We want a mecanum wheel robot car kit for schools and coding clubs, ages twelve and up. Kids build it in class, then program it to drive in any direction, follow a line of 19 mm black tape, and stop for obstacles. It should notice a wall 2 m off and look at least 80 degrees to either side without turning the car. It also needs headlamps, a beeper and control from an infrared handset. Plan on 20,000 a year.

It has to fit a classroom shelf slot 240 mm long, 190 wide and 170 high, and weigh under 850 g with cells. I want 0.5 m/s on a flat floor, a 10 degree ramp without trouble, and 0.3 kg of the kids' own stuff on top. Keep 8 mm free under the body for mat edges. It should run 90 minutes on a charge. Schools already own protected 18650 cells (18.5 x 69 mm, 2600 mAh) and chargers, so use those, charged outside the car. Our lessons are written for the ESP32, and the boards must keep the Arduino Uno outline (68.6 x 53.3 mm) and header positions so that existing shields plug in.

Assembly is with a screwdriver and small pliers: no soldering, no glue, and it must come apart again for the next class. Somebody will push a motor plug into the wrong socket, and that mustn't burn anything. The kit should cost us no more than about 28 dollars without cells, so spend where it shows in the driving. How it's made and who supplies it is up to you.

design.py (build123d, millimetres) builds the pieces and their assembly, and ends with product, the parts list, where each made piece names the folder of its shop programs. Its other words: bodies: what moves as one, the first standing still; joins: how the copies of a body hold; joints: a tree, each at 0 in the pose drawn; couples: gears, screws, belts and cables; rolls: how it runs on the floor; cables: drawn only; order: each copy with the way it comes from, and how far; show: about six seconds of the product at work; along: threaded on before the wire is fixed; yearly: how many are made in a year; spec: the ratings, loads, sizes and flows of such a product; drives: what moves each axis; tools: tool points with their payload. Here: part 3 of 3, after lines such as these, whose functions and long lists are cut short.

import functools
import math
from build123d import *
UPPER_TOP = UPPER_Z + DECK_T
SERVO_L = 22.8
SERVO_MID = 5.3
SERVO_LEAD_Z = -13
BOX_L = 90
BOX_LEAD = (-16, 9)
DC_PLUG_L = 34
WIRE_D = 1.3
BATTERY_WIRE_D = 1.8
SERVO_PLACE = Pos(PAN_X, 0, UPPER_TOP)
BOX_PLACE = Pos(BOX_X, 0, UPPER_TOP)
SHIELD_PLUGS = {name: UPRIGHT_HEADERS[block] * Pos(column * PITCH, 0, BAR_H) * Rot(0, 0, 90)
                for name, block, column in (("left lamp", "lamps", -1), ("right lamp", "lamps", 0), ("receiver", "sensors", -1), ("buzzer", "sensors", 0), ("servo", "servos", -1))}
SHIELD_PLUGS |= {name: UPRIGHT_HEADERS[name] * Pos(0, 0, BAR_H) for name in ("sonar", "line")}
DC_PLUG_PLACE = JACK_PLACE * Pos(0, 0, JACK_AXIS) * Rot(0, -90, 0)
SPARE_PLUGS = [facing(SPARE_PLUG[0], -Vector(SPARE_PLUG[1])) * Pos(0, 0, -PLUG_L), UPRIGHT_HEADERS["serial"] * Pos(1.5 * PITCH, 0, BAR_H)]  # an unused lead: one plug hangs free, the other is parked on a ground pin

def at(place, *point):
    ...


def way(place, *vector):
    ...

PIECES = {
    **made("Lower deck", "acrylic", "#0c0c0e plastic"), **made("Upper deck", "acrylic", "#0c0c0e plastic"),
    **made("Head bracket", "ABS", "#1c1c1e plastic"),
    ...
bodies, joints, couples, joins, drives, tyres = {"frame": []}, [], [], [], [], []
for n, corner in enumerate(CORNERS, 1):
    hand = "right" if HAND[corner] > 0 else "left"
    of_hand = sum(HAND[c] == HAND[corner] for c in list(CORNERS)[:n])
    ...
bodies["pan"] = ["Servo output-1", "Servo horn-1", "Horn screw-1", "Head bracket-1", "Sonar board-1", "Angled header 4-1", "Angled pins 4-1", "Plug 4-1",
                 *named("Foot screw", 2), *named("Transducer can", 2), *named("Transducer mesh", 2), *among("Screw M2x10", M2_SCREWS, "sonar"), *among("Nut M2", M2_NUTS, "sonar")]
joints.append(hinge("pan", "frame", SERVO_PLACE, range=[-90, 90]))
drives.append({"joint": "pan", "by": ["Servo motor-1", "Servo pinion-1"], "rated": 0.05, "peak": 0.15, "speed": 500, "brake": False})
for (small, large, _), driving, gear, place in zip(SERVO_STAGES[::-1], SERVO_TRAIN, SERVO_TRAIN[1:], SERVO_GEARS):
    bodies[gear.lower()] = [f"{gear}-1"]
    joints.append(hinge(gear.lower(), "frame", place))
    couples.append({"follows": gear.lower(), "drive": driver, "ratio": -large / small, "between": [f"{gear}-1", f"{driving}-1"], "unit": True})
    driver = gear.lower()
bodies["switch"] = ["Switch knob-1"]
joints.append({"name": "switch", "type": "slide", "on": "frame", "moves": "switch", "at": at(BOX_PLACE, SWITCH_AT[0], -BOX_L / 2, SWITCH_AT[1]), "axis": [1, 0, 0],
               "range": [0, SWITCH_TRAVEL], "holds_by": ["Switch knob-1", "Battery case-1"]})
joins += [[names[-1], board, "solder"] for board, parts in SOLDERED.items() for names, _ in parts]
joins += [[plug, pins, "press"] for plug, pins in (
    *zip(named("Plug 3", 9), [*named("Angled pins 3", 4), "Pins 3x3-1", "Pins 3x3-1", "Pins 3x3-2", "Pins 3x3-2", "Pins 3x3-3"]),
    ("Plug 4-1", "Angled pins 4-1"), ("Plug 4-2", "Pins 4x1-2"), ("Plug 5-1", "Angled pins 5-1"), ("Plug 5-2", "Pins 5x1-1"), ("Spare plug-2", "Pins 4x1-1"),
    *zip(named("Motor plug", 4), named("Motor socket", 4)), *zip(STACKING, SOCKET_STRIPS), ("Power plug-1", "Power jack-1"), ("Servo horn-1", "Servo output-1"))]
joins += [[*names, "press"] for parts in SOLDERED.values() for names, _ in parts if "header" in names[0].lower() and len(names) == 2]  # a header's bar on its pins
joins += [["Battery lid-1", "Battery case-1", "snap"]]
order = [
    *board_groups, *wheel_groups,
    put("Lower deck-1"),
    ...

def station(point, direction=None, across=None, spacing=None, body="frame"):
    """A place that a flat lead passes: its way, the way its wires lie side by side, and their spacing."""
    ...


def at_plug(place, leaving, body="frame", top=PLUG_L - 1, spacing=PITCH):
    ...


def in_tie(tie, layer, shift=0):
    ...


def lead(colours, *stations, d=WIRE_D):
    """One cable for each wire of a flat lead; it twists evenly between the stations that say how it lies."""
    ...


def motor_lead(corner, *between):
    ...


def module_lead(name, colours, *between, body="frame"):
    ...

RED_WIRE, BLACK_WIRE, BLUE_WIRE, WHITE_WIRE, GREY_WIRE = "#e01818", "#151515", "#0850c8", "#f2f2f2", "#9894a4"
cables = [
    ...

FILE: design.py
    *module_lead("sonar", (RED_WIRE, BLUE_WIRE, WHITE_WIRE, BLACK_WIRE), (-74, 2.6, 122), in_tie(0, -2.2), (-68, 35, 121.5), (-56, 61, 122), in_tie(1, 2.2), (-20, 66, 138), (-3, 52, 138), (3, 33, 137),
                 in_tie(2, -2.2), (-3, 18, 122), body="pan"),
    *module_lead("line", (BLACK_WIRE, RED_WIRE, BLUE_WIRE, WHITE_WIRE, GREY_WIRE), (-49, 0, 27), (-42, -2, 41), (-40, -3, 60), (-38, -6, 80), (-35, -5, 97), (-24, 5, 112), (-8, 18, 118)),
    *lead(("#f0a800", RED_WIRE, "#4a2a20"), station(at(SERVO_PLACE, SERVO_MID - SERVO_L / 2 + 1, 0, SERVO_LEAD_Z), (-1, 0, 0), (0, 1, 0), WIRE_D),
          (-84, 0, 41.5), (-77, 0, 36), (-62, 2, 38.5), (-47, 4, 45), (-39, 4, 59), (-36, 7, 76), (-37, 20, 90), (-42, 37, 103), (-49, 53, 115), (-49, 66, 122.5), in_tie(1, -2.3),
          (-13, 56, 121), (3, 39, 116), (14, 26, 113), at_plug(SHIELD_PLUGS["servo"], False)),
    *lead((GREY_WIRE,), at_plug(SPARE_PLUGS[0], True), in_tie(0, 2.4), (-66, 35, 127), (-55, 60, 128), in_tie(1, 2.9), (-20, 62, 137), (-2, 46, 137), (3, 30, 138), in_tie(2, 2.6), (-2, 17, 123), (-12, 25, 117),
          at_plug(SPARE_PLUGS[1], False)),
    *motor_lead("front left", (-35, -18, 35), (-34, -9, 47), (-33, -4, 60), (-31, -5, 78), (-28, -7, 92), (-17, -17, 104), (-4, -28, 106)),
    *motor_lead("front right", (-35, 18, 35), (-34, 9, 47), (-33, 3, 60), (-31, 2, 78), (-28, 1, 96), (-18, -4, 112), (-4, -16, 111)),
    *motor_lead("rear left", (35, -19, 36), (35, -11, 48), (35, -4, 60), (36, -7, 78), (35, -11, 97), (27, -18, 111), (15, -27, 111)),
    *motor_lead("rear right", (35, 19, 36), (35, 10, 48), (35, 3, 60), (36, 0, 78), (35, -4, 98), (28, -10, 113), (16, -18, 112)),
    *lead((BLACK_WIRE, BLACK_WIRE), station(at(DC_PLUG_PLACE, 0, 0, DC_PLUG_L - 1), way(DC_PLUG_PLACE), (0, 0, 1)), (17, -81, 77), (0, -73, 69), (-14, -55, 66.5), (-12, -36, 68.5), (2, -27, 68.5),
          (18, -33, 69), (30, -49, 70), (41, -55, 70), station(at(BOX_PLACE, BOX_LEAD[0], 3 - BOX_L / 2, BOX_LEAD[1]), (0, 1, 0), (0, 0, 1)), d=BATTERY_WIRE_D),
]

product = {
    "name": "ESP32 mecanum robot car",
    "yearly": 20000,
    "pieces": PIECES,
    "bodies": bodies,
    "joins": joins,
    "joints": joints,
    "couples": couples,
    "drives": drives,
    "rolls": {"along": [-1, 0, 0], "wheels": tyres},
    "tools": [{"on": "Upper deck-1", "at": [0, 0, UPPER_TOP], "payload_kg": 0.3}],
    "cables": cables,
    "order": order,
    "show": [
        {"light": True, "seconds": 0.3},
        {"move": {"roll": 220}, "seconds": 1.8},
        {"move": {"pan": 80}, "seconds": 0.7},
        {"move": {"pan": -80}, "seconds": 1.1},
        {"move": {"pan": 0}, "seconds": 0.6},
        {"move": {"roll": 0}, "seconds": 1.5}],
    "spec": {"grams": 730, "volts": 7.4},
}
